We build assembly lines in which one carriage shuttles parts between stations along a straight, level bed. We need a long-stroke linear motion module, complete except for its servo drive.

1. **Travel and speed:** the outermost stations are 3,300 mm apart. Top speed is 2.5 m/s.
2. **Load:** 50 kg payload. Thrust of 350 N continuous and 900 N peak for 1 s.
3. **Repeatability:** ±0.02 mm at the carriage.
4. **Bed:** the pad is 210 mm wide. It has two rows of 21 M6 threads, rows 109 apart, pitch 180, and two 6 mm dowels 3,420 apart in the right row, placed evenly about the middle. Switches and plugs may stand out 50 mm beside the pad. The bay is 4,200 mm long.
5. **Payload plate:** its underside runs 95 mm above the bed. It has two rows of M6 holes 192 apart, at 25 and 85 either side of the middle, and a 6 mm dowel in the middle of each row.
6. **Surroundings:** dry indoor hall, 10 to 35 °C. Screws and labels falling straight down must not reach the guides or the drive. Full sealing isn't needed.
7. **Runaway:** a fully loaded carriage that hits the end at top speed, still under peak thrust, must be caught without metal striking metal.
8. **Supply:** 230 V servo drive in our cabinet. Our cable chain runs along the left side.
9. **Mass:** 110 kg at most, for the line's hoist.
10. **Volume and cost:** 200 a year, at a works cost of no more than €4,500 each.
11. **Maker:** an axis builder with general machining, sheet-metal work, assembly and electrical test. Outside suppliers offer castings, profiles, mouldings, pressings, grinding, coatings, windings and catalogue parts.

---

## What 3.3 m at 2.5 m/s asks for

With about 8 kg of carriage, 58 kg moves. 900 N gives 900/58 = 15.5 m/s² before friction, so at full thrust top speed takes about 0.2 m. The worst blow is ½ × 58 × 2.5² = 181 J, plus whatever the motor adds while the buffers yield.

## Moving it without a 3 m spring

| Drive | At these limits | Result |
|---|---|---|
| Toothed belt | At a stiffness of about 10⁶ N per unit strain, 900 N over 3.3 m stretches it 3 mm | Poor against ±0.02 mm |
| Ball screw, 28 root, 32 lead, 3.6 m span | Whirls near 21.9 × 10⁷ × 28/3,600² = 473 rpm, or 0.25 m/s | Ten times too slow |
| Rack and pinion | Motor and gearbox must ride under a 95 mm load face | No room |
| Ironless linear motor | Needs two facing magnet rows, 616 magnets | Cost |
| Iron-core linear motor | One row, 308 magnets, but it pulls the carriage down | Chosen |

The forcer has twelve slots over fourteen poles at 12 mm pitch. Its wound face of 168 × 70 carries 350/(0.168 × 0.070) = 30 kPa continuously, modest for a motor without fan or water. I estimate 58.5 N/A, so 6 A continuous. At a hot 0.88 Ω per phase that is 3 × 6² × 0.88 = 95 W.

At an effective 0.65 T the magnets pull with 0.65²/(2µ₀) × 0.0118 m² = 2.0 kN. I allow 3.6 kN. A 0.5 shim above the forcer sets 0.9 mm of air over the magnets' stainless shields.

## Length set by whole magnet segments

Segments are 336 long. Eleven make 3,696, and with a stop block at each end the base becomes 3,770. That gives 3,364 between buffers and 3,340 between limit switches. Ten segments would leave about 3,030, short of the stations. Even against the solid stop, the forcer stays over the magnets.

## A base that fits the hoist

The section is about 3,940 mm², so in aluminium the base weighs 40 kg. The same section in steel would weigh 116 kg and break the mass limit alone. A year's 754 m of profile justifies an extrusion die, which also gives the hollow chambers and the side T-slots. Only the pads, the seats of rails and scale, and the datum edges are milled, in two clampings; the holes in the ends are drilled from a jig.

Two size 20 low-profile rails stand 148 apart. Payload and magnet pull come to 4.1 kN, about 1 kN on each of four blocks. Every 100 mm of payload height adds some 50 × 15.5 × 0.1/0.17/2 = 230 N a block at peak thrust.

The left blocks lie against a rib on the carriage. The right ones are tightened last, where their rail puts them.

## A lid the carriage can pass

A bellows folds to perhaps a tenth of its stretch, some 330 mm at each end. The bay has only 395 mm to spare in all. A fixed aluminium band, 170 × 1, costs no travel: the carriage passes under it, with a load-bearing ear outside each edge.

At 4.5 N/m and 950 N of pull the band sags 4.5 × 3.77²/(8 × 950) = 8 mm. Four rollers lift it clear of the carriage. Two disc-spring stacks of 590 N act through a rocking yoke: 1,180 × 38/47.6 = 940 N. The springs still keep about 700 N when the band is 10 K warmer than the base.

## Catching a runaway

Each end has two polyurethane buffers 70 long, rated together at 280 J and 14 kN over 49 mm. The blow is 181 + 900 × 0.049 = 225 J. At 60 long they would take 240 J against 219, a thin margin.

The buffers stand on a block bolted to the base, so the end plates feel nothing. The force acts 38 above the seat and the four M6 screws lie 26 from the tipping edge: 14,000 × 38/26/4 = 5.1 kN each. Two 8 mm dowels take the shear, at 7,000/50 = 140 MPa.

## Materials and processes at 200 a year

| Pieces | Material | Process and what it asks |
|---|---|---|
| Base | 6063-T6 | Extruded, milled, painted; stock only on the faces to be milled |
| Carriage, end plates, stop blocks | 6061-T6 | Milled from plate or bar, anodised |
| Cover; its two strips | 5052-H32 | Laser-cut; the cover gets one fold |
| Yoke, striker plates | S355 | Laser-cut, holes drilled in a jig |
| Magnet plates | S235 | Laser-cut, reamed, magnet seats milled |
| Track shields | 304 | Laser-cut foil, edges folded |
| Laminations, 28,000 a year | M400-50A | Stamped; the number pays for the tool |
| Core keys | C45 | Sawn bar, milled to a T |
| Rollers; axles | Acetal; 303 | Turned |
| Coils; potting | Copper wire; epoxy | Wound on a mandrel; poured in a mould |
| Gap shim; Hall lid | Brass C260; 5052-H32 | Laser-cut |
| Hall board | FR4 | Etched |
| Hall housing | Phenolic laminate | Milled; an insulator, so the magnets drive no eddy currents in it |
| Head bracket, cable clamp | 6061-T6 | Sawn stock, milled |
| Sensor plates, plug bracket; flag, ploughs | S235; DC01 | Laser-cut, bent where needed |

Rails, blocks, magnets, buffers, springs, bearings, scale, read head, slot sensors and hot-surface signs are bought.

## Feedback and leads

A magnetic scale lies on the left wall, with a 1 µm read head 0.5 above its cover tape. Three Hall latches give commutation at start-up. Three slot sensors on the right serve the limits and home, wired to one M12 plug.

Motor, feedback and encoder leads leave the carriage at the left for the host's chain. Thermistors in all three phases trip at 120 °C.

## Building around 2 kN of pull

1. Screw down the rails, then seven of the eleven magnet segments.
2. Slide on the blocks, each with its plough under the outer wiper screws. Lower the carriage over the bare stretch, where nothing pulls at it.
3. Run it onto the laid track under restraint and fit the last four segments.
4. Fit read head, switches, stops and end plates, then the band.

The bed screws lie under the band, on small washers ISO 7092, since their holes are slots. The installer slackens two draw screws and removes both strips and the band. Afterwards the screws go in until the undersides of their heads are level with the plate, which sets the pull without a gauge.

## Check against the brief

| Target | Verdict |
|---|---|
| 3,300 travel | Met: 3,340 between limits |
| 2.5 m/s | To be tested; back EMF is 58.5 × 2.5/√3 = 84 V on a 230 V drive |
| 50 kg payload | To be tested: about 1 kN a block with the payload low and centred, plus the side load of a warm carriage, which has to be relieved first |
| 350 N continuous | To be tested; the bare carriage may run 50 K above still air |
| 900 N peak | To be tested: coils of 90 turns would hold it only to about 1.6 m/s, at 11.5 A; these have 56 turns of thicker wire, which should hold it to 1.6 × 90/56 = 2.57 m/s and take 11.5 × 90/56 = 18.5 A; whether the drive gives that, the 15 A motor plug bears it for 1 s and the thrust then holds to 2.5 m/s is to be tested |
| ±0.02 mm | Missed while the carriage warms by 50 K: its read head shifts 127 × 23 × 10⁻⁶ × 50 = 0.15 mm from the payload's dowels. The control must correct this by a temperature sensor on the carriage, which has to be right well within 50 × 0.02/0.15 = 7 K; where it sits and how the control reads it have to be worked out; each kelvin that the base warms beyond the bed also shifts the far station by 3,360 × 23 × 10⁻⁶ = 0.08 mm, so base and bed need a sensor each, and a correction too; both corrections, and the rest, are to be tested |
| Bed pattern, 210 pad | Width and hole places met, and the plug bracket stands out 28; two round 6 H7 dowel holes would leave no play for pitch error or unequal expansion over 3,420, so the far one is a slot along the travel, and the M6 holes are lengthened too: on a steel bed at 35 °C the farthest, 3,510 from the round dowel hole, is 3,510 × (23 − 12) × 10⁻⁶ × 15 = 0.58 mm off, where a round 6.6 hole has 0.3 of play and the slot has (8.2 − 6)/2 = 1.1; the fit is to be tested |
| 4,200 bay | Met: 3,805 over screw heads and band tail |
| Payload plate at 95 | Height and hole places met; but both dowel holes are round, and a carriage 50 K warmer than the plate grows 192 × 23 × 10⁻⁶ × 50 = 0.22 mm between them, so one must become a slot across the travel; the highest strip screw is 2.4 below the plate, but past the carriage's far left corner the plate must leave room for the read head's lead |
| Falling parts | Missed as yet: the band covers magnets and rails, but an M5 screw that falls into the 12 mm slot beside it would lie in the blocks' way: its head is 8.5, and they run 7.5 above the gutter; so a plough on each block's outer end reaches down to 1.5 above the gutter, and the opening beside its tongue is 27 + 5 − 25.5 = 6.5 high, so that what passes it clears the block too; it pushes the screw to the gutter's end, where it must be picked out soon, since a runaway can bring the plough within 33.5 of the end plate; whether M5 or M6 screws, lying or on end, jam before it is to be tested; an M5 screw left on the band meets the payload plate with its 8.5 head, only 95 − 87.1 = 7.9 above it, and one on the scale meets the read head, so a deflector has to be added ahead of each |
| Runaway | Missed as yet for a tall payload, which also tips the carriage: the payload height that the blocks can hold has to be worked out; for a low one to be tested: 225 of 280 J on rated values |
| 230 V drive, chain at left | Chain side met: the leads leave at the left, and the ears have M4 threads for its bracket; running on the drive is to be tested |
| 110 kg | Estimated at 95 kg; to be weighed |
| €4,500 | Not costed, which has to be done before release; the single magnet row, extruded base and magnetic scale serve it |

Still open, and the buyer has yet to agree to guard and gloves:

- A carriage 50 K warmer than the base grows 148 × 23 × 10⁻⁶ × 50 = 0.17 mm across the rails and loads the rigidly bolted blocks sideways. That is over eight times the 0.02 to which the datum edges are held parallel, so the right blocks need some sideways give. At up to 35 + 50 = 85 °C it is also too hot to touch. The host's guard must stay locked until the carriage stands still, and the carriage bears a hot-surface sign on each side; whoever reaches in before it has cooled needs gloves.
- The side slots are open, so the host must guard the travel, and the scale lies outside the band under its tape alone.
- The limits trip 12 mm before the buffers. That is no braking distance from full speed, so the buffers are the real protection.
- There is no brake. If the mains fail, the carriage runs out or into the buffers.

The model that follows doesn't have the temperature sensors, the slotted payload dowel hole, the give at the right blocks or the deflectors yet. These, the payload height, the costing and the buyer's agreement hold up its release.

design.py (build123d, millimetres) builds the pieces and their assembly, and ends with product, the parts list, where each made piece names the folder of its shop programs. Its other words: bodies: what moves as one, the first standing still; joins: how the copies of a body hold; joints: a tree, each at 0 in the pose drawn; stops: copies that meet at the end of a range; couples: gears, screws, belts and cables; cables: drawn only; order: each copy with the way it comes from, and how far; show: about six seconds of the product at work; stands: false if it is held, hung or bolted down; mounted: what a wall, door or bench holds; in_place: wound, tied or threaded where it sits; carries: the load of its use; yearly: how many are made in a year; spec: the ratings, loads, sizes and flows of such a product; drives: what moves each axis; tools: tool points with their payload. Part 1 of 3:

FILE: design.py
"""Linear module, 210 wide and 3800 long: an iron-core linear motor on two profile rails, under a taut cover band.

x runs across the module, y along the travel from the middle of the base, z up from its underside.
"""
from math import radians, sqrt, tan

from build123d import *


# Metric threads: pitch, clearance hole, counterbore; heads as diameter, height, key
# The two earth screws have lock washers; all others go in with medium-strength thread locker
PITCH = {2: 0.4, 3: 0.5, 4: 0.7, 5: 0.8, 6: 1.0, 8: 1.25}
CLEAR = {2: 2.4, 3: 3.4, 4: 4.5, 5: 5.5, 6: 6.6}
COUNTERBORE = {3: 6, 5: 9.5}
SOCKET_HEAD = {2: (3.8, 2, 1.5), 3: (5.5, 3, 2.5), 4: (7, 4, 3), 5: (8.5, 5, 4), 6: (10, 6, 5)}
BUTTON_HEAD = {3: (5.7, 1.65, 2), 4: (7.6, 2.2, 2.5), 5: (9.5, 2.75, 3), 6: (10.5, 3.3, 4)}
DRILL_POINT = 118
LEAD_IN, REAM_STOCK, REAM_CLEAR = 0.3, 0.2, 0.5
DOWEL_D, DOWEL_L = 4, 12  # ISO 2338 m6
DOWEL_TIGHT, DOWEL_SLIP, DOWEL_FREE = 3.98, 4.05, 4.4  # holes: it is pressed in; it locates; the second of a pair, which takes up the pitch error
NUT_FLATS, NUT_H = 5.5, 2.4  # square nut JIS B 1163 M3
LOCK_WASHER = {3: (6, 3.2, 0.4), 4: (8, 4.3, 0.5)}  # DIN 6798 A: outside, bore, thickness

# Base
WIDTH, BASE_L = 210, 3770
SIDE, BASE_END = WIDTH / 2, BASE_L / 2
WALL_T, WALL_H = 8, 49  # the walls stay as extruded, 2 clear of the blocks
RAIL_X, RAIL_SEAT = 74, 27
TRACK_SEAT, TRACK_SEAT_W = 18, 97
LEDGE_X, PAD_X, GUTTER = 60.5, 86, 1.5  # rail ledge, with a gutter each side of it
STOP_EDGE_H, UNDERCUT = 4, 2  # each rail's datum edge, parallel to the other within 0.02, and the relief in its corner
FOOT_X, TRACK_PAD_X, WEB_PAD_X, RELIEF = (37, 84), 33, (13, 22), 0.6  # only pads are finished, under the base and under the track
PROFILE_R = 0.5
CHAMBERS = [(0, 9, 23, 8), (29, 9, 12, 8), (-29, 9, 12, 8), (72.5, 11, 18, 10), (-72.5, 11, 18, 10)]  # x, z, wide, high
CHAMBER_R = 2
T_SLOT_Z, T_MOUTH, T_LIP, T_HIGH, T_DEEP = 7, 3.4, 1.5, 5.9, 5.7  # T-slot for M3 square nuts
MOUNT_X, MOUNT_PITCH, MOUNT_COUNT, MOUNT_SEAT = 54.5, 180, 21, 14  # for ISO 4762 M6 into the bed, heads sunk in the inner gutters on small washers ISO 7092
BED_DOWEL_D, BED_DOWEL_Y, BED_PLAY = 6, 1710, 1.6  # 6 H7 for ISO 2338 pins; the far one and the M6 holes are so much longer along the travel, as the base outgrows a steel bed
EARTH_Y, EARTH_Z, EARTH_TAP = -1850, 19, 10
TRACK_TAP, END_TAP, TRACK_DOWEL_IN, END_DOWEL_IN = 12.5, 13, 8, 6

# End plates and cover
END_T, END_H = 15, 87
END_SCREW_PITCH, END_SCREW_COUNT, END_SCREW_Z, END_SCREW_SUNK = 35, 6, 7.5, 5
END_DOWEL_X, END_DOWEL_Z, END_DOWEL_DEEP = 97, 19, 7
RECESS_W, RECESS_H, RECESS_Z, RECESS_R, RECESS_DEEP = 100, 40, 39, 4.5, 12
NOTCH = 6.5  # lets the nuts into the T-slots
END_HOLE_X = 60  # M4 beside the recess; at the far end they take the yoke's pivot screws
COVER_W, COVER_T, COVER_TAIL = 170, 1, 1.5
COVER_SEAT_W, COVER_Z = 171, 86.1  # the seat is 0.1 shallower than the band, so that the strip squeezes it
CLAMP_T, CLAMP_SCREW, CLAMP_SCREW_X, CLAMP_TAP = 3, 4, (-96, -53, 0, 53, 96), 11

# Cover tensioner: the band's far end hooks over a yoke, which rocks on two screw heads and is drawn outward by two sprung screws.
# Slacken these to lift the band off for the bed screws; turn them in until their heads' undersides are level with the plate to tension it.
HOOK_H, HOOK_R = 6.5, 1.5
GUARD_W, GUARD_PLAY = 25, 0.3  # the far strip has two screws only: it keeps the hook down and lets it move
FAR_END_H = COVER_Z + COVER_T + GUARD_PLAY
YOKE_T, YOKE_LEG_W, YOKE_FOOT_Z, YOKE_R = 8, 13, 34, 2
YOKE_GAP = SOCKET_HEAD[4][1]
DRAW_X, DRAW_Z, DRAW_HOLE_D = 56.5, 77, 7
# Each stack is 15 long when free and gives 590 N at 12; the band keeps 700 N when it is 10 K warmer than the base
SPRING_D, SPRING_BORE, SPRING_L, SPRING_POCKET_D = 12.5, 6.2, 12, 13  # fifteen disc springs DIN 2093 A 12.5 in series

# End stops: blocks on the base carry the buffers, so that no blow reaches the end plates. 58 kg at 2.5 m/s with 900 N still pushing bring 225 J;
# a pair of buffers takes 280 J at 14 kN. The striker plate then meets the block's rib, with 11 left before the read head and 22 before the nipples.
BUFFER_D, BUFFER_L, BUFFER_SQUEEZE, BUFFER_THREAD, BUFFER_STUD, BUFFER_X, BUFFER_Z = 40, 70, 49, 8, 12, 28, 56
STOP_W, STOP_H, STOP_WALL, STOP_FOOT, STOP_RIB, STOP_R, STOP_GAP = 96, 58, 14, 12, 8, 6.5, 1
STOP_L = STOP_WALL + BUFFER_L - BUFFER_SQUEEZE
STOP_SCREW_X, STOP_SCREW_Y, STOP_DOWEL_Y = (17.5, 41.5), 26, 8
STOP_DOWEL_D, STOP_DOWEL_L, STOP_DOWEL_IN, STOP_DOWEL_DEEP, STOP_DOWEL_TIGHT, STOP_DOWEL_SLIP = 8, 20, 10, 11, 7.98, 8.05
STRIKER_T, STRIKER_W, STRIKER_APRON_W, STRIKER_R = 8, 124, 102, 2
STRIKER_SCREW_X, STRIKER_SCREW_Z, STRIKER_TAP = 47, 19, 10

# Guides: EGR20R rails and EGH20CA blocks
RAIL_W, RAIL_H, RAIL_L, RAIL_PITCH, RAIL_HOLES = 20, 15.5, 3750, 60, 63
RAIL_FLANK = [(9.3, 0), (10, 0.7), (10, 4.5), (7.5, 7), (7.5, 9), (10, 11.5), (10, 13), (7.5, RAIL_H)]
RAIL_HOLE_D, RAIL_SUNK, RAIL_LEAD_IN, CAP_T = 6, 8.5, 0.8, 2.5
BLOCK_W, BLOCK_L, BLOCK_H, BLOCK_SKIRT, BLOCK_SCREWS, BLOCK_TAP, BLOCK_PLAY = 42, 48, 28, 6, 32, 7, 0.02
RETURN_T, WIPER_T, WIPER_SCREW_X, WIPER_SCREW_Z, WIPER_TAP = 8, 2.5, 15.5, 14, 5
NIPPLE_Z, NIPPLE_STUD = 22, 6
BLOCK_Y = 85  # the wipers stand out past the carriage's ends
PLOUGH_T, PLOUGH_LEG, PLOUGH_TONGUE, PLOUGH_FOOT = 1, 11.5, 14.5, 5  # its tongue hangs 1.5 above the outer gutter; what passes beside it is lower than the block's skirt
PLOUGH_ARCH = (27, 16, 30.5)  # over the grease nipple, and clear of the head bracket

# Magnet track
POLE_PITCH, SEGMENT_POLES, SEGMENTS, SEGMENT_GAP = 12, 28, 11, 0.8
SEGMENT_L = POLE_PITCH * SEGMENT_POLES
TRACK_W, TRACK_T = 96, 5
TRACK_SCREW_X, TRACK_SCREW_PITCH = 41, 48
TRACK_DOWEL_Y = 120  # both dowels on one side, so that no segment goes in reversed
MAGNET_L, MAGNET_W, MAGNET_T = 70, 10, 4
MAGNET_SEAT, MAGNET_SEAT_R, MAGNET_SUNK = (77.5, 10.2), 4.5, 0.7  # its flanks hold the pole pitch within 0.1, its round corners centre the magnet
MAGNET_Z = TRACK_SEAT + TRACK_T - MAGNET_SUNK
SHIELD_T, SHIELD_R = 0.3, 0.4
SHIELD_PLAY = 1  # its skirts end above the plate's rolled face, so that it seats on the magnets alone
SHIELD_H = MAGNET_T - MAGNET_SUNK + SHIELD_T - SHIELD_PLAY

# Carriage; its heights count from its underside
CARRIAGE_L, CARRIAGE_Y, CARRIAGE_Z = 220, 718, RAIL_SEAT + BLOCK_H
DECK_H, EAR_H, EAR_W = 25, 40, 17.5
LOAD_X, LOAD_Y, LOAD_TAP, LOAD_DOWEL_D, LOAD_DOWEL_DEEP = 96, (-85, -25, 25, 85), 12, 6, 8  # M6 and 6 H7 for the payload
EAR_END_X, EAR_END_Z, EAR_END_TAP = 99, 27, 8  # M4 for the bracket of the host's cable chain
SIGN_W, SIGN_T, SIGN_Y, SIGN_Z = 25, 0.2, -85, 20  # hot-surface sign on both sides
TUNNEL_W, TUNNEL_H, RIB_H = 98, 11, 3  # room for the forcer, and the datum rib of the left blocks
SCREW_SEAT = 19
DUCT_Y, DUCT_W = -48, 32  # way of the leads to the left side
FORCER_DOWEL_IN = 6

# Forcer, 12 slots over 14 poles; its heights count from the tooth faces
FORCER_L, FORCER_W, FORCER_H, FORCER_R, FORCER_Y = 186, 84, 38, 3, 15
RESIN_H = 37.5  # the core stands proud of the resin and gives its heat to the carriage
SLOTS, POLES = 12, 14
SLOT_PITCH = POLES * POLE_PITCH / SLOTS
TOOTH_W, TOOTH_H, END_TOOTH_W, PUNCH_R = 6, 25, 4, 0.3
CORE_L, CORE_W = SLOTS * SLOT_PITCH + 2 * END_TOOTH_W, MAGNET_L
LAMINATION_T = 0.5
LAMINATIONS = round(CORE_W / LAMINATION_T)
COIL_BUILD, COIL_H, COIL_Z = 3.9, 23, 1.5  # three nested layers of 19, 18 and 19 turns
COIL_PLAY = (0.6, 0.2)  # along and across its tooth, onto which it is pushed ready wound
KEY_W, KEY_NECK, KEY_HEAD, KEY_H, KEY_LIP, KEY_PLAY = 14, 10, 4, 7.5, 4, 0.4
KEY_Y, KEY_SCREW_X, KEY_EARTH_Z, KEY_EARTH_TAP = (-56, 0, 56), 22, 3.5, 6
KEY_Z = FORCER_H - KEY_LIP - KEY_HEAD
LUG_D, LUG_T, LUG_L, LUG_BARREL = 6, 0.8, 12, (3.2, 5)  # ring lug of the earth core
SHIM_T = 0.5  # sets the gap of 0.9 over the shields
FORCER_Z = CARRIAGE_Z + TUNNEL_H - SHIM_T - FORCER_H
SLEEVE_D, SLEEVE_L, SLEEVE_Z = 11, 6, 30.5
PTC_D, PTC_L, PTC_TEETH = 4, 10, (3, 5, 7)  # a sleeved bead on an inner coil of each phase: V, W and U
PTC_OFF, PTC_WAY_W, PTC_BEND, PTC_WIRE_Z = 2.5, 2, 4, (31.5, 33)  # their two wires run round the core to the motor lead
INSERT_D, INSERT_L = 4, 4

# Hall module on the forcer's near end; its heights count from its underside
HALL_W, HALL_L, HALL_H, HALL_Z = 52, 29, 12, 0.5
HALL_FLANGE_T, HALL_FLANGE_H, HALL_SCREW_X, HALL_SCREW_Z = 3.5, 23, 12, 17.5
HALL_ROOM, HALL_ROOM_R, HALL_FLOOR = (40, 22), 2.5, 5
# Each latch lies a whole number of pole pairs from the axis of its own phase, so its edges fall on the zero crossings of a line voltage
HALL_PITCH = 2 * POLE_PITCH / 3  # 120 electrical degrees; the axes of U, V and W follow each other toward the near end
U_AXIS = (FORCER_L - (SLOTS - 2) * SLOT_PITCH - POLE_PITCH) / 2  # from the forcer's near end
LATCH_Y = {phase: U_AXIS - 2 * POLE_PITCH - k * HALL_PITCH for k, phase in enumerate("UVW")}
BOARD_W, BOARD_L, BOARD_T, BOARD_HOLE_D = 26, 21, 1.6, 2.2
BOARD_X, BOARD_Y = 5, LATCH_Y["V"]  # it lies to the right, with room for the plug before its socket
BOARD_HOLES = [(10, -7), (10, 7)]
LID_T, LID_L, LID_SCREW_X, LID_SCREW_Y, LID_TAP = 1, 25, 23, 9, 6
LID_Y = LID_L / 2 - HALL_L

# Cover rollers
ROLLER_D, ROLLER_W, ROLLER_LIP_D, ROLLER_PRESS, ROLLER_Y = 18, 7, 11, 0.08, 94
ROLLER_RIM, ROLLER_BEAD = 1, 0.2  # a bead behind the bearing keeps the tyre on when it is warm
SPACER_D, SPACER_BORE, SPACER_L = 6, 4.1, 1.5  # brings the clip out of the tyre
BEARING_BORE, BEARING_RING, BEARING_D, BEARING_W = 4, 6.9, 13, 5  # ball bearing 624
AXLE_D, AXLE_L, AXLE_BODY, AXLE_SPAN, AXLE_COLLAR_D, AXLE_PRESS = 8, 78, 56, 60, 6, 0.004  # a light fit; collar and clip hold the ring
AXLE_FLAT, AXLE_FLAT_L, AXLE_SCREW_X = 2, 48, 18
CLIP_GROOVE_D, CLIP_GROOVE_W, CLIP_D, CLIP_T = 3.2, 0.65, 7, 0.6  # DIN 6799 3.2
AXLE_Z = COVER_Z - ROLLER_D / 2 - CARRIAGE_Z
AXLE_SLOT, WELL_W, WELL_L, WELL_X, WELL_R = 8.2, 13, 22, 33.5, 3.5

# Scale and read head
SCALE_W, SCALE_T, SCALE_L, TAPE_T = 8, 1.5, 3766, 0.2
SCALE_X = -SIDE + WALL_T / 2
HEAD_W, HEAD_L, HEAD_H, HEAD_BOOT, HEAD_GAP, HEAD_OFF = 10, 32, 24, 5, 0.5, 17
HEAD_Z = WALL_H + SCALE_T + TAPE_T + HEAD_GAP
HEAD_SCREW_Y, HEAD_SCREW_Z = 9, 16
BRACKET_T, BRACKET_FOOT, BRACKET_LEG, BRACKET_H = 5, 20, 30, 22
BRACKET_SCREW_X, BRACKET_SCREW_Z, BRACKET_ADJUST, BRACKET_TAP = 15, 5.5, 1.6, 8
BRACKET_X, BRACKET_Z = SCALE_X + HEAD_W / 2, HEAD_Z + HEAD_SCREW_Z - CARRIAGE_Z

# Limit and home switches on the right side
LIMIT_STROKE, HOME_IN = 3340, 80
FLAG_T, FLAG_R, FLAG_L, FLAG_Y, FLAG_SCREW_Y, FLAG_SCREW_Z, FLAG_TAP = 2, 1.5, 68, 76, 12, 10, 8  # it keeps a limit dark up to the solid stop
FLAG_TOP, FLAG_STEP, FLAG_TIP = 6, -13, -34  # from its screws; the crank clears the base's wall by 3
SENSOR_W, SENSOR_T, SENSOR_H, SENSOR_Z, SENSOR_GAP, SENSOR_FORK = 13.4, 7, 22, 16, 5, 9  # EE-SX672 slot sensor
SENSOR_OFF, SENSOR_FLANGE, SENSOR_SCREW_Y, SENSOR_SCREW_Z = 7, (3.5, 26, 8), 9.5, 5
SENSOR_PLATE_L, SENSOR_PLATE_H, SENSOR_PLATE_T, SENSOR_PLATE_FOOT = 32, 26, 5, 6
LIMIT_Y = (LIMIT_STROKE + FLAG_L) / 2
SENSOR_Y = (FLAG_Y - LIMIT_Y, FLAG_Y - LIMIT_Y + HOME_IN, FLAG_Y + LIMIT_Y)
PORT_Y, PORT_T, PORT_R, PORT_FOOT, PORT_LEG, PORT_H, PORT_Z = -1800, 2, 2, 34, 28, 21, 1.5  # bracket of the M12 plug
PORT_X, PORT_HOLE_D, PORT_SCREW_Y, PORT_BOOT, PORT_THREAD, PORT_NUT_H = 17, 12.2, (14, 27), 8, 14, 3
STRIP_L, STRIP_BARB, STRIP_Y = 3190, 0.6, (SENSOR_Y[1] + SENSOR_Y[2]) / 2

# Leads
MOTOR_LEAD_D, SIGNAL_LEAD_D, SENSOR_LEAD_D, LINK_D = 8, 4, 3, 1
GRIP_W, GRIP_PLAY, GRIP_SCREW_Y, GRIP_SEAT, GRIP_TAP = 12, 1, 11.5, 30, 7.5  # cable clamp in the duct's mouth, drawn up through the ear
SQUEEZED, GROOVE_PLAY = 0.9, 0.2  # a gripped lead is pressed to this part of its diameter, in a groove so much wider than it
MOTOR_LEAD_Y, HALL_LEAD_Y = 3, -5  # from the middle of the duct
PLUG_L, PLUG_W, PLUG_H = 46, (31, 41, 39), 15
PLUG_Y = (35, -5, -50)  # feedback, motor and encoder plugs, lying on the left ear as shipped
LOOP_OUT, LOOP_OVER, LOOP_IN = (30, 42), (80, 96), (22, 42, 58)  # how far their leads swing out, where they cross the ear, and how far they swing in

STROKE = BASE_L - 2 * (STOP_GAP + STOP_WALL + BUFFER_L + STRIKER_T) - CARRIAGE_L
BOTH = (-1, 1)
ON, UNDER = (Align.CENTER, Align.CENTER, Align.MIN), (Align.CENTER, Align.CENTER, Align.MAX)


def row(pitch, count):
    """Evenly spaced places about zero."""
    return [(k - (count - 1) / 2) * pitch for k in range(count)]


def pairs(x, ys):
    """Places at both sides of the middle."""
    return [(s * x, y) for s in BOTH for y in ys]


# Hole patterns
RAIL_SCREWS = pairs(RAIL_X, row(RAIL_PITCH, RAIL_HOLES))
SEGMENT_Y = row(SEGMENT_L, SEGMENTS)
SEGMENT_SCREWS = pairs(TRACK_SCREW_X, row(TRACK_SCREW_PITCH, SEGMENT_L // TRACK_SCREW_PITCH))
SEGMENT_DOWELS = [(TRACK_SCREW_X, s * TRACK_DOWEL_Y) for s in BOTH]
TRACK_SCREWS = [(x, at + y) for at in SEGMENT_Y for x, y in SEGMENT_SCREWS]
TRACK_DOWELS = [(x, at + y) for at in SEGMENT_Y for x, y in SEGMENT_DOWELS]
MOUNT_HOLES = pairs(MOUNT_X, row(MOUNT_PITCH, MOUNT_COUNT))
BED_DOWELS = [(MOUNT_X, s * BED_DOWEL_Y) for s in BOTH]
END_SCREW_X = row(END_SCREW_PITCH, END_SCREW_COUNT)
CLAMP_Y = BASE_END + END_T / 2
GUARD_SCREW_X = CLAMP_SCREW_X[::4]
COVER_START, HOOK_Y = -BASE_END - END_T - COVER_TAIL, BASE_END - YOKE_GAP
COVER_HOLES = [(x, -CLAMP_Y) for x in CLAMP_SCREW_X[1:-1]]
STOP_SCREWS = [place for x in STOP_SCREW_X for place in pairs(x, [STOP_SCREW_Y])]
STOP_DOWELS = pairs(STOP_SCREW_X[1], [STOP_DOWEL_Y])
STRIKER_SCREWS = [(x, s) for s in BOTH for x in (-STRIKER_SCREW_X, STRIKER_SCREW_X)]
BLOCKS = pairs(RAIL_X, (-BLOCK_Y, BLOCK_Y))
BLOCK_HOLES = pairs(BLOCK_SCREWS / 2, row(BLOCK_SCREWS, 2))
WIPER_SCREWS = pairs(WIPER_SCREW_X, row(BLOCK_L + 2 * (RETURN_T + WIPER_T), 2))
CARRIAGE_SCREWS = [(x + u, y + v) for x, y in BLOCKS for u, v in BLOCK_HOLES]
FORCER_SCREWS = pairs(KEY_SCREW_X, [FORCER_Y + y for y in KEY_Y])
FORCER_DOWELS = [(0, FORCER_Y + y) for y in KEY_Y[::2]]
TOOTH_Y = row(SLOT_PITCH, SLOTS)
AXLE_Y = (-ROLLER_Y, ROLLER_Y)
AXLE_SCREWS = pairs(AXLE_SCREW_X, AXLE_Y)
GRIP_X = -SIDE + GRIP_W / 2
GRIP_SCREWS = [(GRIP_X, DUCT_Y + s * GRIP_SCREW_Y) for s in BOTH]
LID_SCREWS = pairs(LID_SCREW_X, (-LID_SCREW_Y, LID_SCREW_Y))
SLOT_SCREW_Y = [y + s * SENSOR_SCREW_Y for y in SENSOR_Y for s in BOTH]


# Features that many pieces share; each goes down from the current locations
def facing(normal, points):
    """Locations on a face with this outward normal."""
    return Locations(*[Plane(origin=p, z_dir=normal).location for p in points])


def level(z, points):
    return [(x, y, z) for x, y in points]


def point_length(d):
    return d / 2 / tan(radians(DRILL_POINT / 2))


def tap_drill_depth(size, depth):
    return depth + 3 * PITCH[size]


def ream_drill(d):
    return round(d) - REAM_STOCK


def bore(d, depth):
    Cylinder(d / 2, depth, align=UNDER, mode=Mode.SUBTRACT)


def drilled(d, depth):
    bore(d, depth)
    with Locations((0, 0, -depth)):
        Cone(0, d / 2, point_length(d), align=UNDER, mode=Mode.SUBTRACT)


def tapped(size, depth):
    drilled(size - PITCH[size], tap_drill_depth(size, depth))
    bore(size, depth)


def lead_in(d):
    Cone(d / 2, d / 2 + LEAD_IN, LEAD_IN, align=UNDER, mode=Mode.SUBTRACT)


def reamed(d, depth):
    drilled(ream_drill(d), depth + REAM_CLEAR)
    bore(d, depth)
    lead_in(d)


# The frame
def base_section(stock=0.0):
    """The extruded section; stock stands on its feet, on the datum edges and on the seats of rails, track and scale."""
    def half(has_scale):
        slot = [(SIDE, T_MOUTH / 2), (SIDE - T_LIP, T_MOUTH / 2), (SIDE - T_LIP, T_HIGH / 2), (SIDE - T_DEEP, T_HIGH / 2)]
        wall, seat, edge = WALL_H + stock * has_scale, RAIL_SEAT + stock, RAIL_X - RAIL_W / 2
        relief = [(edge + UNDERCUT + stock, seat), (edge + UNDERCUT / 2, RAIL_SEAT - UNDERCUT / 2), (edge - UNDERCUT / 2, RAIL_SEAT - UNDERCUT / 2),
                  (edge - UNDERCUT / 2, RAIL_SEAT + UNDERCUT / 2), (edge + stock, RAIL_SEAT + UNDERCUT + stock)]
        ledge = [*relief, (edge + stock, RAIL_SEAT + STOP_EDGE_H), (LEDGE_X, RAIL_SEAT + STOP_EDGE_H)]
        foot = [(FOOT_X[0] - RELIEF, RELIEF), (FOOT_X[0] + stock, -stock), (FOOT_X[1] - stock, -stock), (FOOT_X[1] + RELIEF, RELIEF)]
        return [*foot, (SIDE, RELIEF), *[(x, T_SLOT_Z - z) for x, z in slot], *[(x, T_SLOT_Z + z) for x, z in slot[::-1]],
                (SIDE, wall), (SIDE - WALL_T, wall), (SIDE - WALL_T, RAIL_SEAT - GUTTER), (PAD_X, RAIL_SEAT - GUTTER), (PAD_X, seat), *ledge,
                (LEDGE_X, MOUNT_SEAT), (TRACK_SEAT_W / 2, MOUNT_SEAT), (TRACK_SEAT_W / 2, TRACK_SEAT + stock),
                (TRACK_PAD_X + stock, TRACK_SEAT + stock), (TRACK_PAD_X - RELIEF, TRACK_SEAT - RELIEF), (WEB_PAD_X[1] + RELIEF, TRACK_SEAT - RELIEF),
                (WEB_PAD_X[1] - stock, TRACK_SEAT + stock), (WEB_PAD_X[0] + stock, TRACK_SEAT + stock), (WEB_PAD_X[0] - RELIEF, TRACK_SEAT - RELIEF)]

    with BuildSketch() as section:
        Polygon(*half(False), *[(-x, z) for x, z in half(True)[::-1]], align=None)
        fillet(section.vertices(), PROFILE_R)
        for x, z, wide, high in CHAMBERS:
            with Locations((x, z)):
                RectangleRounded(wide, high, CHAMBER_R, mode=Mode.SUBTRACT)
    return section.sketch


RAIL_ROOF = RAIL_SEAT - CHAMBERS[-1][1] - CHAMBERS[-1][3] / 2


def under_stops(places):
    """A hole pattern of the stop block on the track seat, at both ends of the base."""
    return [(x, s * (BASE_END - STOP_GAP - y), TRACK_SEAT) for s in BOTH for x, y in places]


def make_base():
    # It lies on its milled feet while the portal mill cuts seats, datum edges and their holes from one zero
    section = Plane.XZ * base_section()
    with BuildPart() as base:
        extrude(section, BASE_END, both=True)
        with Locations(*level(RAIL_SEAT, RAIL_SCREWS)):
            bore(5, RAIL_ROOF + 1)
        with Locations(*level(TRACK_SEAT, TRACK_SCREWS)):
            tapped(5, TRACK_TAP)
        with Locations(*level(TRACK_SEAT, TRACK_DOWELS)):
            bore(DOWEL_TIGHT, TRACK_DOWEL_IN)
            lead_in(DOWEL_TIGHT)
        with BuildSketch(Plane.XY.offset(TRACK_SEAT)):
            with Locations(*MOUNT_HOLES):
                SlotCenterToCenter(BED_PLAY, CLEAR[6], rotation=90)
            with Locations(BED_DOWELS[1]):
                SlotCenterToCenter(BED_PLAY, BED_DOWEL_D, rotation=90)
        extrude(amount=-TRACK_SEAT, mode=Mode.SUBTRACT)
        with Locations(*level(TRACK_SEAT, BED_DOWELS[:1])):
            bore(BED_DOWEL_D, TRACK_SEAT)
        with facing((0, 0, -1), level(0, BED_DOWELS[:1])):
            lead_in(BED_DOWEL_D)
        for s in BOTH:
            with facing((0, s, 0), [(x, s * BASE_END, END_SCREW_Z) for x in END_SCREW_X]):
                tapped(5, END_TAP)
            with facing((0, s, 0), level(END_DOWEL_Z, pairs(END_DOWEL_X, [s * BASE_END]))):
                reamed(DOWEL_TIGHT, END_DOWEL_IN)
        with Locations(*under_stops(STOP_SCREWS)):
            bore(6, TRACK_SEAT)
        with Locations(*under_stops(STOP_DOWELS)):
            bore(STOP_DOWEL_TIGHT, STOP_DOWEL_IN)
            lead_in(STOP_DOWEL_TIGHT)
        with facing((1, 0, 0), [(SIDE, EARTH_Y, EARTH_Z)]):
            tapped(4, EARTH_TAP)
    return base.part


def end_blank(height, top_screws):
    """What both end plates share. The inner face lies at y = 0, the recess looks to -y."""
    with BuildPart() as plate:
        with BuildSketch(Plane.XZ):
            Rectangle(WIDTH, height, align=(Align.CENTER, Align.MIN))
            with Locations(*pairs(SIDE, [T_SLOT_Z])):
                SlotOverall(2 * NOTCH, NOTCH, mode=Mode.SUBTRACT)
        extrude(amount=END_T)
        with BuildSketch(Plane.XZ.offset(END_T)):
            with Locations((0, RECESS_Z)):
                RectangleRounded(RECESS_W, RECESS_H, RECESS_R)
        extrude(amount=-RECESS_DEEP, mode=Mode.SUBTRACT)
        with facing((0, -1, 0), [(x, -END_T, END_SCREW_Z) for x in END_SCREW_X]):
            bore(CLEAR[5], END_T)
            bore(COUNTERBORE[5], END_SCREW_SUNK)
        with facing((0, -1, 0), level(RECESS_Z, pairs(END_HOLE_X, [-END_T]))):
            bore(4, END_T)
        with facing((0, 1, 0), [(-END_DOWEL_X, 0, END_DOWEL_Z)]):
            reamed(DOWEL_SLIP, END_DOWEL_DEEP)
        with facing((0, 1, 0), [(END_DOWEL_X, 0, END_DOWEL_Z)]):
            drilled(DOWEL_FREE, END_DOWEL_DEEP)
            lead_in(DOWEL_FREE)
        with Locations(*[(x, -END_T / 2, height) for x in top_screws]):
            tapped(CLAMP_SCREW, CLAMP_TAP)
    return plate.part


def make_end_plate():
    with BuildPart() as plate:
        add(end_blank(END_H, CLAMP_SCREW_X))
        with Locations((0, -END_T / 2, COVER_Z)):
            Box(COVER_SEAT_W, END_T, COVER_T, align=ON, mode=Mode.SUBTRACT)
    return plate.part


def make_far_end_plate():
    with BuildPart() as plate:
        add(end_blank(FAR_END_H, GUARD_SCREW_X))
        with facing((0, -1, 0), level(DRAW_Z, pairs(DRAW_X, [-END_T]))):
            bore(DRAW_HOLE_D, END_T)
            bore(SPRING_POCKET_D, SPRING_L)
            lead_in(SPRING_POCKET_D)
    return plate.part


def make_cover():
    """Clamped at its near end; the far end is folded down into a hook."""
    inside, outside, tip = (HOOK_Y, 0), (HOOK_Y + COVER_T, COVER_T), COVER_T - HOOK_H
    with BuildPart() as cover:
        with BuildSketch(Plane.YZ) as side:
            Polygon((COVER_START, 0), inside, (inside[0], tip), (outside[0], tip), outside, (COVER_START, COVER_T), align=None)
            fillet(side.vertices().sort_by_distance(inside)[0], HOOK_R)
            fillet(side.vertices().sort_by_distance(outside)[0], HOOK_R + COVER_T)
        extrude(amount=COVER_W / 2, both=True)
        with Locations(*level(COVER_T, COVER_HOLES)):
            bore(CLEAR[CLAMP_SCREW], COVER_T)
    return cover.part


def top_strip(width, screws):
    """Its screws lie on y = 0, over the middle of an end plate."""
    with BuildPart() as strip:
        with BuildSketch():
            with Locations((0, (END_T - width) / 2)):
                RectangleRounded(WIDTH, width, PROFILE_R)
            with Locations(*[(x, 0) for x in screws]):
                Circle(CLEAR[CLAMP_SCREW] / 2, mode=Mode.SUBTRACT)
        extrude(amount=CLAMP_T)
    return strip.part


def make_cover_clamp():
    return top_strip(END_T, CLAMP_SCREW_X)


def make_cover_guard():
    return top_strip(GUARD_W, GUARD_SCREW_X)


def make_tension_yoke():
    """Flat as cut, its y the height in the module; it sits astride the far stop block."""
    inner, outer, seat = DRAW_X - YOKE_LEG_W / 2, DRAW_X + YOKE_LEG_W / 2, TRACK_SEAT + STOP_H
    half = [(inner, seat), (inner, YOKE_FOOT_Z), (outer, YOKE_FOOT_Z), (outer, seat), (COVER_W / 2, seat), (COVER_W / 2, COVER_Z - HOOK_R)]
    with BuildPart() as yoke:
        with BuildSketch() as outline:
            Polygon(*half, *[(-x, y) for x, y in half[::-1]], align=None)
            fillet(outline.vertices(), YOKE_R)
        extrude(amount=YOKE_T)
        with Locations(*level(YOKE_T, pairs(DRAW_X, [DRAW_Z]))):
            bore(6, YOKE_T)
    return yoke.part


def make_disc_spring_stack():
    return tube(SPRING_D, SPRING_BORE, SPRING_L)


def make_stop_block():
    """An angle with its back at y = 0; the rib between the buffers braces it and is the solid stop."""
    with BuildPart() as block:
        Box(STOP_W, STOP_L, STOP_H, align=(Align.CENTER, Align.MIN, Align.MIN))
        with BuildSketch(Plane.XZ.offset(-STOP_WALL)):
            with Locations(*pairs((STOP_W + STOP_RIB) / 2, [STOP_FOOT + STOP_H / 2])):
                RectangleRounded(STOP_W, STOP_H, STOP_R)
        extrude(amount=-STOP_L, mode=Mode.SUBTRACT)
        with facing((0, 1, 0), level(BUFFER_Z - TRACK_SEAT, pairs(BUFFER_X, [STOP_WALL]))):
            bore(BUFFER_THREAD, STOP_WALL)
        with Locations(*level(STOP_FOOT, STOP_SCREWS)):
            bore(CLEAR[6], STOP_FOOT)
        with facing((0, 0, -1), level(0, STOP_DOWELS)):
            reamed(STOP_DOWEL_SLIP, STOP_DOWEL_DEEP)
    return block.part


def make_buffer():
    with BuildPart() as buffer:
        Cylinder(BUFFER_D / 2, BUFFER_L, align=ON)
        fillet(buffer.edges().sort_by(Axis.Z)[-1], 3)
        Cylinder(BUFFER_THREAD / 2, BUFFER_STUD, align=UNDER)
    return buffer.part


def make_striker_plate():
    """Flat as cut, its y the height on the carriage; the wings bear on the deck's end, the apron hangs between the blocks."""
    low = BUFFER_Z - BUFFER_D / 2 - CARRIAGE_Z
    half = [(STRIKER_APRON_W / 2, low), (STRIKER_APRON_W / 2, 0), (STRIKER_W / 2, 0), (STRIKER_W / 2, DECK_H)]
    with BuildPart() as plate:
        with BuildSketch() as outline:
            Polygon(*half, *[(-x, y) for x, y in half[::-1]], align=None)
            fillet(outline.vertices(), STRIKER_R)
        extrude(amount=STRIKER_T)
        with Locations(*level(STRIKER_T, pairs(STRIKER_SCREW_X, [STRIKER_SCREW_Z]))):
            bore(CLEAR[5], STRIKER_T)
    return plate.part


# The guides
def rail_section(play=0.0):
    with BuildSketch(Plane.XZ) as section:
        Polygon(*RAIL_FLANK, *[(-x, z) for x, z in RAIL_FLANK[::-1]], align=None)
        if play:
            offset(amount=play, kind=Kind.INTERSECTION)
    return section.sketch


def make_rail():
    with BuildPart() as rail:
        extrude(rail_section(), RAIL_L / 2, both=True)
        chamfer(rail.faces().filter_by(Axis.Y).edges(), RAIL_LEAD_IN)
        with Locations(*[(0, y, RAIL_H) for y in row(RAIL_PITCH, RAIL_HOLES)]):
            bore(RAIL_HOLE_D, RAIL_H)
            bore(COUNTERBORE[5], RAIL_SUNK)
    return rail.part


def make_rail_cap():
    with BuildPart() as cap:
        Cylinder(COUNTERBORE[5] / 2 + 0.03, CAP_T, align=UNDER)
        chamfer(cap.edges().sort_by(Axis.Z)[0], LEAD_IN)
    return cap.part


def saddle(length, under, play):
    """A length of the block's outline astride the rail, so much under the steel body's size."""
    with BuildPart() as part:
        with Locations((0, 0, BLOCK_SKIRT)):
            Box(BLOCK_W - 2 * under, length, BLOCK_H - BLOCK_SKIRT - under, align=ON)
        chamfer(part.edges().filter_by(Axis.Y), 0.5 + under)
        extrude(rail_section(play), length, both=True, mode=Mode.SUBTRACT)
        for s in BOTH:
            with facing((0, s, 0), level(WIPER_SCREW_Z, pairs(WIPER_SCREW_X, [s * length / 2]))):
                bore(CLEAR[2] if under else 2, WIPER_TAP)
        if under:
            with facing((0, 1, 0), [(0, length / 2, NIPPLE_Z)]):
                bore(6, length)
    return part.part


def make_guide_block():
    with BuildPart() as block:
        add(saddle(BLOCK_L, 0, BLOCK_PLAY))
        with Locations(*level(BLOCK_H, BLOCK_HOLES)):
            bore(5, BLOCK_TAP + 1)
    return block.part


def make_ball_return():
    return saddle(RETURN_T, 0.5, 0.3)


def make_wiper():
    return saddle(WIPER_T, 0.8, BLOCK_PLAY)


def make_plough():
    """Flat as cut, its y the height over the rail seat; it stands astride rail and grease nipple on a block's outer end."""
    under, shoulder, top = PLOUGH_ARCH
    half = [(PLOUGH_LEG, under), (PLOUGH_LEG, PLOUGH_FOOT), (PLOUGH_TONGUE, PLOUGH_FOOT), (PLOUGH_TONGUE, 0),
            (BLOCK_W / 2, 0), (BLOCK_W / 2, under), (shoulder, under), (shoulder, top)]
    with BuildPart() as plough:
        with BuildSketch() as outline:
            Polygon(*half, *[(-x, y) for x, y in half[::-1]], align=None)
            fillet(outline.vertices(), PROFILE_R)
        extrude(amount=PLOUGH_T)
        with Locations(*level(PLOUGH_T, pairs(WIPER_SCREW_X, [WIPER_SCREW_Z]))):
            bore(CLEAR[2], PLOUGH_T)
    return plough.part


def make_grease_nipple():
    with BuildPart() as nipple:
        with BuildSketch():
            RegularPolygon(4, 6, major_radius=False)
        extrude(amount=4)
        Cylinder(3, NIPPLE_STUD, align=UNDER)
        Cylinder(2, 8, align=ON)
        with Locations((0, 0, 9)):
            Sphere(3)
    return nipple.part


# The magnet track
def make_magnet_plate():
    with BuildPart() as plate:
        with BuildSketch():
            RectangleRounded(TRACK_W, SEGMENT_L - SEGMENT_GAP, 1)
        extrude(amount=TRACK_T)
        with BuildSketch(Plane.XY.offset(TRACK_T)):
            with GridLocations(0, POLE_PITCH, 1, SEGMENT_POLES):
                RectangleRounded(*MAGNET_SEAT, MAGNET_SEAT_R)
        extrude(amount=-MAGNET_SUNK, mode=Mode.SUBTRACT)
        with Locations(*level(TRACK_T, SEGMENT_SCREWS)):
            bore(CLEAR[5], TRACK_T)
        for place, d in zip(SEGMENT_DOWELS, (DOWEL_SLIP, DOWEL_FREE)):
            with facing((0, 0, -1), level(0, [place])):
                bore(d, TRACK_T)
                lead_in(d)
    return plate.part


def make_magnet():
    with BuildPart() as magnet:
        Box(MAGNET_L, MAGNET_W, MAGNET_T, align=ON)
    return magnet.part


def make_track_shield():
    """A shallow channel; z = 0 lies on the magnets."""
    with BuildPart() as shield:
        with BuildSketch(Plane.XZ):
            with Locations((0, -SHIELD_H)):
                RectangleRounded(MAGNET_L + 2 * (SHIELD_R + SHIELD_T), 2 * (SHIELD_H + SHIELD_T), SHIELD_R + SHIELD_T)
                RectangleRounded(MAGNET_L + 2 * SHIELD_R, 2 * SHIELD_H, SHIELD_R, mode=Mode.SUBTRACT)
            with Locations((0, SHIELD_T - SHIELD_H)):
                Rectangle(TRACK_W, 2 * SHIELD_H, align=(Align.CENTER, Align.MAX), mode=Mode.SUBTRACT)
        extrude(amount=(SEGMENT_L - SEGMENT_GAP) / 2, both=True)
    return shield.part


# The carriage
def make_carriage():
    ear, tunnel, rib = SIDE - EAR_W, TUNNEL_W / 2, RAIL_X - BLOCK_W / 2
    with BuildPart() as carriage:
        with BuildSketch(Plane.XZ):
            Polygon((-SIDE, 0), (-rib, 0), (-rib, -RIB_H), (-tunnel, -RIB_H), (-tunnel, TUNNEL_H), (tunnel, TUNNEL_H), (tunnel, 0), (SIDE, 0),
                    (SIDE, EAR_H), (ear, EAR_H), (ear, DECK_H), (-ear, DECK_H), (-ear, EAR_H), (-SIDE, EAR_H), align=None)
        extrude(amount=CARRIAGE_L / 2, both=True)
        # Duct for the leads, and the screws of their clamp
        with Locations((-SIDE / 2, DUCT_Y, TUNNEL_H)):
            Box(SIDE, DUCT_W, TUNNEL_H + RIB_H, align=UNDER, mode=Mode.SUBTRACT)
        with Locations(*level(EAR_H, GRIP_SCREWS)):
            bore(CLEAR[3], EAR_H)
            bore(COUNTERBORE[3], EAR_H - GRIP_SEAT)
        # Blocks and forcer
        with Locations(*level(EAR_H, CARRIAGE_SCREWS + FORCER_SCREWS)):
            bore(CLEAR[5], EAR_H)
            bore(COUNTERBORE[5], EAR_H - SCREW_SEAT)
        with facing((0, 0, -1), level(TUNNEL_H, FORCER_DOWELS)):
            reamed(DOWEL_TIGHT, FORCER_DOWEL_IN)
        # Beds of the roller axles
        with BuildSketch(Plane.XY.offset(DECK_H)):
            with Locations(*pairs(WELL_X, AXLE_Y)):
                RectangleRounded(WELL_W, WELL_L, WELL_R)
        extrude(amount=TUNNEL_H - DECK_H, mode=Mode.SUBTRACT)
        with Locations(*[(0, y, AXLE_Z - AXLE_D / 2) for y in AXLE_Y]):
            Box(2 * WELL_X, AXLE_SLOT, AXLE_D, align=ON, mode=Mode.SUBTRACT)
        with Locations(*level(DECK_H, AXLE_SCREWS)):
            bore(3, DECK_H)
        # Load faces and ends of the ears
        with Locations(*level(EAR_H, pairs(LOAD_X, LOAD_Y))):
            tapped(6, LOAD_TAP)
        with Locations(*level(EAR_H, pairs(LOAD_X, [0]))):
            reamed(LOAD_DOWEL_D, LOAD_DOWEL_DEEP)
        for s in BOTH:
            with facing((0, s, 0), level(EAR_END_Z, pairs(EAR_END_X, [s * CARRIAGE_L / 2]))):
                tapped(4, EAR_END_TAP)
        # Striker plates, head bracket and flag
        for x, s in STRIKER_SCREWS:
            with facing((0, s, 0), [(x, s * CARRIAGE_L / 2, STRIKER_SCREW_Z)]):
                tapped(5, STRIKER_TAP)
        with facing((0, 1, 0), [(BRACKET_X + BRACKET_SCREW_X, CARRIAGE_L / 2, BRACKET_Z + s * BRACKET_SCREW_Z) for s in BOTH]):
            tapped(3, BRACKET_TAP)
        with facing((1, 0, 0), [(SIDE, FLAG_Y + s * FLAG_SCREW_Y, FLAG_SCREW_Z) for s in BOTH]):
            tapped(3, FLAG_TAP)
    return carriage.part


def make_hot_sign():
    with BuildPart() as sign:
        with BuildSketch():
            RectangleRounded(SIGN_W, SIGN_W, 2)
        extrude(amount=SIGN_T)
    return sign.part


def make_cable_clamp():
    """Presses both leads against the roof of the duct."""
    with BuildPart() as clamp:
        Box(GRIP_W, DUCT_W - GRIP_PLAY, TUNNEL_H, align=ON)
        for y, d in ((MOTOR_LEAD_Y, MOTOR_LEAD_D), (HALL_LEAD_Y, SIGNAL_LEAD_D)):
            with Locations((0, y, TUNNEL_H)):
                Box(GRIP_W, d + GROOVE_PLAY, d * SQUEEZED, align=UNDER, mode=Mode.SUBTRACT)
        with Locations(*[(0, s * GRIP_SCREW_Y, TUNNEL_H) for s in BOTH]):
            tapped(3, GRIP_TAP)
    return clamp.part


def make_roller_axle():
    """Along z; the flat looks to +y."""
    seat, groove = (BEARING_BORE + AXLE_PRESS) / 2, AXLE_SPAN / 2 + BEARING_W + SPACER_L
    half = [(AXLE_D / 2, AXLE_BODY / 2), (AXLE_COLLAR_D / 2, AXLE_BODY / 2), (AXLE_COLLAR_D / 2, AXLE_SPAN / 2), (seat, AXLE_SPAN / 2),
            (seat, groove), (CLIP_GROOVE_D / 2, groove), (CLIP_GROOVE_D / 2, groove + CLIP_GROOVE_W), (seat, groove + CLIP_GROOVE_W),
            (seat, AXLE_L / 2 - LEAD_IN), (seat - LEAD_IN, AXLE_L / 2), (0, AXLE_L / 2)]
    with BuildPart() as axle:
        with BuildSketch(Plane.XZ):
            Polygon(*[(r, -z) for r, z in half[::-1]], *half, align=None)
        revolve(axis=Axis.Z)
        with Locations((0, AXLE_FLAT + AXLE_D / 2, 0)):
            Box(AXLE_D, AXLE_D, AXLE_FLAT_L, mode=Mode.SUBTRACT)
        with facing((0, 1, 0), [(0, AXLE_FLAT, s * AXLE_SCREW_X) for s in BOTH]):
            bore(CLEAR[3], AXLE_D)
    return axle.part


def make_roller():
    """A tyre pressed over the bearing, which then lies between lip and bead."""
    seat = (BEARING_D - ROLLER_PRESS) / 2
    bead, lip, floor = seat - ROLLER_BEAD, ROLLER_LIP_D / 2, ROLLER_RIM + BEARING_W
    with BuildPart() as roller:
        Cylinder(ROLLER_D / 2, ROLLER_W, align=ON)
        chamfer(roller.edges().filter_by(GeomType.CIRCLE), LEAD_IN)
        with BuildSketch(Plane.XZ):
            Polygon((0, 0), (bead + LEAD_IN, 0), (bead, LEAD_IN), (bead, ROLLER_RIM / 2), (seat, ROLLER_RIM), (seat, floor),
                    (lip, floor), (lip, ROLLER_W), (0, ROLLER_W), align=None)
        revolve(axis=Axis.Z, mode=Mode.SUBTRACT)
    return roller.part


# The forcer
def make_lamination():
    """Flat as stamped: x rises from the tooth faces to the back, y runs along the travel."""
    gap = SLOT_PITCH - TOOTH_W
    with BuildPart() as lamination:
        with BuildSketch() as outline:
            Rectangle(FORCER_H, CORE_L, align=(Align.MIN, Align.CENTER))
            with Locations(*[(0, y) for y in row(SLOT_PITCH, SLOTS - 1)]):
                Rectangle(2 * TOOTH_H, gap, mode=Mode.SUBTRACT)
            with Locations(*[(0, s * (SLOTS * SLOT_PITCH / 2 - gap / 4)) for s in BOTH]):
                Rectangle(2 * TOOTH_H, gap / 2, mode=Mode.SUBTRACT)
            with Locations(*[(FORCER_H - KEY_LIP, y) for y in KEY_Y]):
                Rectangle(KEY_LIP, KEY_NECK + KEY_PLAY, align=(Align.MIN, Align.CENTER), mode=Mode.SUBTRACT)
                Rectangle(KEY_HEAD + KEY_PLAY, KEY_W + 2 * KEY_PLAY, align=(Align.MAX, Align.CENTER), mode=Mode.SUBTRACT)
            fillet(outline.vertices(), PUNCH_R)
        extrude(amount=LAMINATION_T)
    return lamination.part


def make_core_key():
    """A T-bar through the back of the stack, for the forcer's screws, dowel and earth screw; pins in the potting mould space the three."""
    with BuildPart() as key:
        Box(CORE_W, KEY_W, KEY_HEAD, align=ON)
        Box(CORE_W, KEY_NECK, KEY_H, align=ON)
        with Locations(*level(KEY_H, pairs(KEY_SCREW_X, [0]))):
            bore(5, KEY_H)
        with Locations((0, 0, KEY_H)):
            bore(DOWEL_SLIP, KEY_H)
            lead_in(DOWEL_SLIP)
        with facing((-1, 0, 0), [(-CORE_W / 2, 0, KEY_EARTH_Z)]):
            tapped(3, KEY_EARTH_TAP)
    return key.part


def make_earth_lug():
    """Its crimp barrel points to -y."""
    outer, length = LUG_BARREL
    with BuildPart() as lug:
        with BuildSketch():
            Circle(LUG_D / 2)
            Rectangle(outer, LUG_L, align=(Align.CENTER, Align.MAX))
            Circle(LOCK_WASHER[3][1] / 2, mode=Mode.SUBTRACT)
        extrude(amount=LUG_T)
        with facing((0, -1, 0), [(0, -LUG_L, (outer + LUG_T) / 2)]):
            Cylinder(outer / 2, length, align=UNDER)
            bore(outer / 2, length)
    return lug.part


def coil_outline():
    with BuildSketch() as outline:
        RectangleRounded(CORE_W + 2 * COIL_BUILD, TOOTH_W + 2 * COIL_BUILD, COIL_BUILD)
    return outline.sketch


def make_coil():
    with BuildPart() as coil:
        extrude(coil_outline(), COIL_H)
        Box(CORE_W + COIL_PLAY[0], TOOTH_W + COIL_PLAY[1], COIL_H, align=ON, mode=Mode.SUBTRACT)
    return coil.part


COIL_TOP = COIL_Z + COIL_H
SLEEVE_Y = DUCT_Y + MOTOR_LEAD_Y - FORCER_Y
PTC_X, PTC_Y, PTC_Z = CORE_W / 2 + PTC_OFF, [TOOTH_Y[k] for k in PTC_TEETH], COIL_TOP + PTC_D / 2
LINK_ROOM, LINK_RISE = (5.5, SLOTS * SLOT_PITCH, 12.2), 4  # the coils' links lie over their left end turns
SLEEVE_X = -CORE_W / 2 - LINK_ROOM[0]


def make_potting():
    """The resin round core and coils."""
    with BuildPart() as resin:
        with BuildSketch():
            RectangleRounded(FORCER_W, FORCER_L, FORCER_R)
        extrude(amount=RESIN_H)
        with Locations((0, 0, COIL_TOP)):
            Box(CORE_W, CORE_L, FORCER_H, align=ON, mode=Mode.SUBTRACT)
        with Locations(*[(0, y, 0) for y in TOOTH_Y]):
            Box(CORE_W, TOOTH_W, TOOTH_H, align=ON, mode=Mode.SUBTRACT)
        with Locations(*[(0, s * (CORE_L - END_TOOTH_W) / 2, 0) for s in BOTH]):
            Box(CORE_W, END_TOOTH_W, TOOTH_H, align=ON, mode=Mode.SUBTRACT)
        for y in TOOTH_Y:
            extrude(coil_outline().moved(Location((0, y, COIL_Z))), COIL_H, mode=Mode.SUBTRACT)
        with Locations((-(CORE_W + LINK_ROOM[0]) / 2, 0, COIL_TOP)):
            Box(*LINK_ROOM, align=ON, mode=Mode.SUBTRACT)
        with facing((1, 0, 0), [(SLEEVE_X, SLEEVE_Y, SLEEVE_Z)]):
            bore(SLEEVE_D, SLEEVE_L)
        with facing((0, 1, 0), [(PTC_X, y + PTC_L / 2, PTC_Z) for y in PTC_Y]):
            bore(PTC_D, PTC_L)
        with BuildSketch(Plane.XY.offset(PTC_Z - LINK_D)):
            for side, mode in ((PTC_WAY_W, Mode.ADD), (-PTC_WAY_W, Mode.SUBTRACT)):
                RectangleRounded(2 * PTC_X + side, CORE_L + 2 * PTC_OFF + side, PTC_BEND + side / 2, mode=mode)
            with Locations((0, PTC_Y[-1] + PTC_L)):
                Rectangle(FORCER_W, FORCER_L, align=(Align.CENTER, Align.MIN), mode=Mode.SUBTRACT)
        extrude(amount=PTC_WIRE_Z[1] - PTC_Z + 2 * LINK_D, mode=Mode.SUBTRACT)
        with facing((0, -1, 0), level(HALL_Z + HALL_SCREW_Z, pairs(HALL_SCREW_X, [-FORCER_L / 2]))):
            bore(INSERT_D, INSERT_L)
            bore(CLEAR[3], (FORCER_L - CORE_L) / 2)
    return resin.part


def tube(outer, inner, length):
    with BuildPart() as part:
        Cylinder(outer / 2, length, align=ON)
        Cylinder(inner / 2, length, align=ON, mode=Mode.SUBTRACT)
    return part.part


def make_lead_grommet():
    return tube(SLEEVE_D, MOTOR_LEAD_D, SLEEVE_L)


def make_thermistor():
    with BuildPart() as bead:
        Cylinder(PTC_D / 2, PTC_L, align=ON)
    return bead.part


def make_gap_shim():
    with BuildPart() as shim:
        with BuildSketch():
            RectangleRounded(CORE_W, CORE_L, 2)
            with Locations(*pairs(KEY_SCREW_X, KEY_Y)):
                Circle(CLEAR[5] / 2, mode=Mode.SUBTRACT)
            with Locations(*[(0, y) for y in KEY_Y[::2]]):
                Circle(CLEAR[4] / 2, mode=Mode.SUBTRACT)
        extrude(amount=SHIM_T)
    return shim.part


def make_hall_housing():
    """Of an insulator, since it runs 1.7 over the magnets; its flange lies on the forcer at y = 0."""
    with BuildPart() as housing:
        Box(HALL_W, HALL_L, HALL_H, align=(Align.CENTER, Align.MAX, Align.MIN))
        Box(HALL_W, HALL_FLANGE_T, HALL_FLANGE_H, align=(Align.CENTER, Align.MAX, Align.MIN))
        with BuildSketch(Plane.XY.offset(HALL_FLOOR)):
            with Locations((0, BOARD_Y)):
                RectangleRounded(*HALL_ROOM, HALL_ROOM_R)
        extrude(amount=HALL_H, mode=Mode.SUBTRACT)
        # The lid pinches the lead in its notch
        with Locations((-HALL_W / 4, BOARD_Y, HALL_H)):
            Box(HALL_W / 2, SIGNAL_LEAD_D + GROOVE_PLAY, SIGNAL_LEAD_D * SQUEEZED, align=UNDER, mode=Mode.SUBTRACT)
        with Locations(*[(BOARD_X + x, BOARD_Y + y, HALL_FLOOR) for x, y in BOARD_HOLES]):
            bore(2, HALL_FLOOR)
        with Locations(*[(x, LID_Y + y, HALL_H) for x, y in LID_SCREWS]):
            tapped(2, LID_TAP)
        with facing((0, 1, 0), level(HALL_SCREW_Z, pairs(HALL_SCREW_X, [0]))):
            bore(CLEAR[3], HALL_FLANGE_T)
    return housing.part


def make_hall_lid():
    with BuildPart() as lid:
        with BuildSketch():
            RectangleRounded(HALL_W, LID_L, 1)
            with Locations(*LID_SCREWS):
                Circle(CLEAR[2] / 2, mode=Mode.SUBTRACT)
        extrude(amount=LID_T)
    return lid.part

def make_hall_board():
    with BuildPart() as board:
        with BuildSketch():
            Rectangle(BOARD_W, BOARD_L)
            with Locations(*BOARD_HOLES):
                Circle(BOARD_HOLE_D / 2, mode=Mode.SUBTRACT)
        extrude(amount=BOARD_T)
    return board.part


# Position feedback and switches
def make_scale():
    with BuildPart() as strip:
        Box(SCALE_W, SCALE_L, SCALE_T, align=ON)
    return strip.part


def make_scale_tape():
    with BuildPart() as strip:
        Box(SCALE_W, SCALE_L, TAPE_T, align=ON)
    return strip.part


def make_read_head():
    with BuildPart() as head:
        Box(HEAD_W, HEAD_L, HEAD_H, align=ON)
        chamfer(head.edges().filter_by(Axis.X).group_by(Axis.Z)[-1], 2)
        Cylinder(3.5, HEAD_H + HEAD_BOOT, align=ON)
        with facing((1, 0, 0), [(HEAD_W / 2, s * HEAD_SCREW_Y, HEAD_SCREW_Z) for s in BOTH]):
            bore(CLEAR[3], HEAD_W)
    return head.part


def make_head_bracket():
    """The head lies on x = 0 and the carriage on y = 0; two slots set the reading gap."""
    with BuildPart() as bracket:
        with BuildSketch():
            Rectangle(BRACKET_FOOT, BRACKET_T, align=Align.MIN)
            Rectangle(BRACKET_T, BRACKET_LEG, align=Align.MIN)
        extrude(amount=BRACKET_H / 2, both=True)
        with BuildSketch(Plane.XZ):
            with Locations(*[(BRACKET_SCREW_X, s * BRACKET_SCREW_Z) for s in BOTH]):
                SlotCenterToCenter(BRACKET_ADJUST, CLEAR[3], rotation=90)
        extrude(amount=-BRACKET_T, mode=Mode.SUBTRACT)
        with facing((-1, 0, 0), [(0, HEAD_OFF + s * HEAD_SCREW_Y, 0) for s in BOTH]):
            bore(3, BRACKET_T)
    return bracket.part


def make_switch_flag():
    """A cranked blade; x = 0 lies on the carriage, and its screws at z = 0."""
    blade = SENSOR_PLATE_T + SENSOR_OFF - FLAG_T / 2
    with BuildPart() as flag:
        with BuildSketch(Plane.XZ) as crank:
            inside, outside = [(FLAG_T, FLAG_STEP + FLAG_T), (blade, FLAG_STEP)], [(0, FLAG_STEP), (blade + FLAG_T, FLAG_STEP + FLAG_T)]
            Polygon((0, FLAG_TOP), outside[0], inside[1], (blade, FLAG_TIP), (blade + FLAG_T, FLAG_TIP), outside[1], inside[0], (FLAG_T, FLAG_TOP), align=None)
            fillet([crank.vertices().sort_by_distance(p)[0] for p in inside], FLAG_R)
            fillet([crank.vertices().sort_by_distance(p)[0] for p in outside], FLAG_R + FLAG_T)
        extrude(amount=FLAG_L / 2, both=True)
        with facing((-1, 0, 0), [(0, s * FLAG_SCREW_Y, 0) for s in BOTH]):
            bore(CLEAR[3], FLAG_T)
    return flag.part


def make_slot_sensor():
    """Its flange lies on x = 0, the fork opens upward."""
    with BuildPart() as sensor:
        with Locations((SENSOR_OFF, 0, 0)):
            Box(SENSOR_W, SENSOR_T, SENSOR_H, align=ON)
        with Locations((SENSOR_OFF, 0, SENSOR_H)):
            Box(SENSOR_GAP, SENSOR_T, SENSOR_FORK, align=UNDER, mode=Mode.SUBTRACT)
        with Locations((SENSOR_FLANGE[0] / 2, 0, SENSOR_SCREW_Z)):
            Box(*SENSOR_FLANGE)
        with facing((-1, 0, 0), [(0, s * SENSOR_SCREW_Y, SENSOR_SCREW_Z) for s in BOTH]):
            bore(3.2, SENSOR_FLANGE[0])
    return sensor.part


SENSOR_TAPS = pairs(SENSOR_SCREW_Y, [SENSOR_Z + SENSOR_SCREW_Z - T_SLOT_Z])


def make_sensor_plate():
    """Flat as cut; the screws of the T-slot lie on y = 0."""
    with BuildPart() as plate:
        with BuildSketch():
            with Locations((0, SENSOR_PLATE_H / 2 - SENSOR_PLATE_FOOT)):
                RectangleRounded(SENSOR_PLATE_L, SENSOR_PLATE_H, 2)
            with Locations(*pairs(SENSOR_SCREW_Y, [0])):
                Circle(CLEAR[3] / 2, mode=Mode.SUBTRACT)
        extrude(amount=SENSOR_PLATE_T)
        with Locations(*level(SENSOR_PLATE_T, SENSOR_TAPS)):
            bore(3, SENSOR_PLATE_T)
    return plate.part


def make_connector_bracket():
    """Its foot lies on the base at x = 0, its leg stands out at y = 0."""
    with BuildPart() as bracket:
        with BuildSketch() as angle:
            Rectangle(PORT_T, PORT_FOOT, align=Align.MIN)
            Rectangle(PORT_LEG, PORT_T, align=Align.MIN)
            fillet(angle.vertices().sort_by_distance((PORT_T, PORT_T))[0], PORT_R)
            fillet(angle.vertices().sort_by_distance((0, 0))[0], PORT_R + PORT_T)
        extrude(amount=PORT_H)
        with facing((-1, 0, 0), [(0, y, T_SLOT_Z - PORT_Z) for y in PORT_SCREW_Y]):
            bore(CLEAR[3], PORT_T)
        with facing((0, -1, 0), [(PORT_X, 0, PORT_H / 2)]):
            bore(PORT_HOLE_D, PORT_T)  # for an M12 x 1 panel plug, IEC 61076-2-101
    return bracket.part
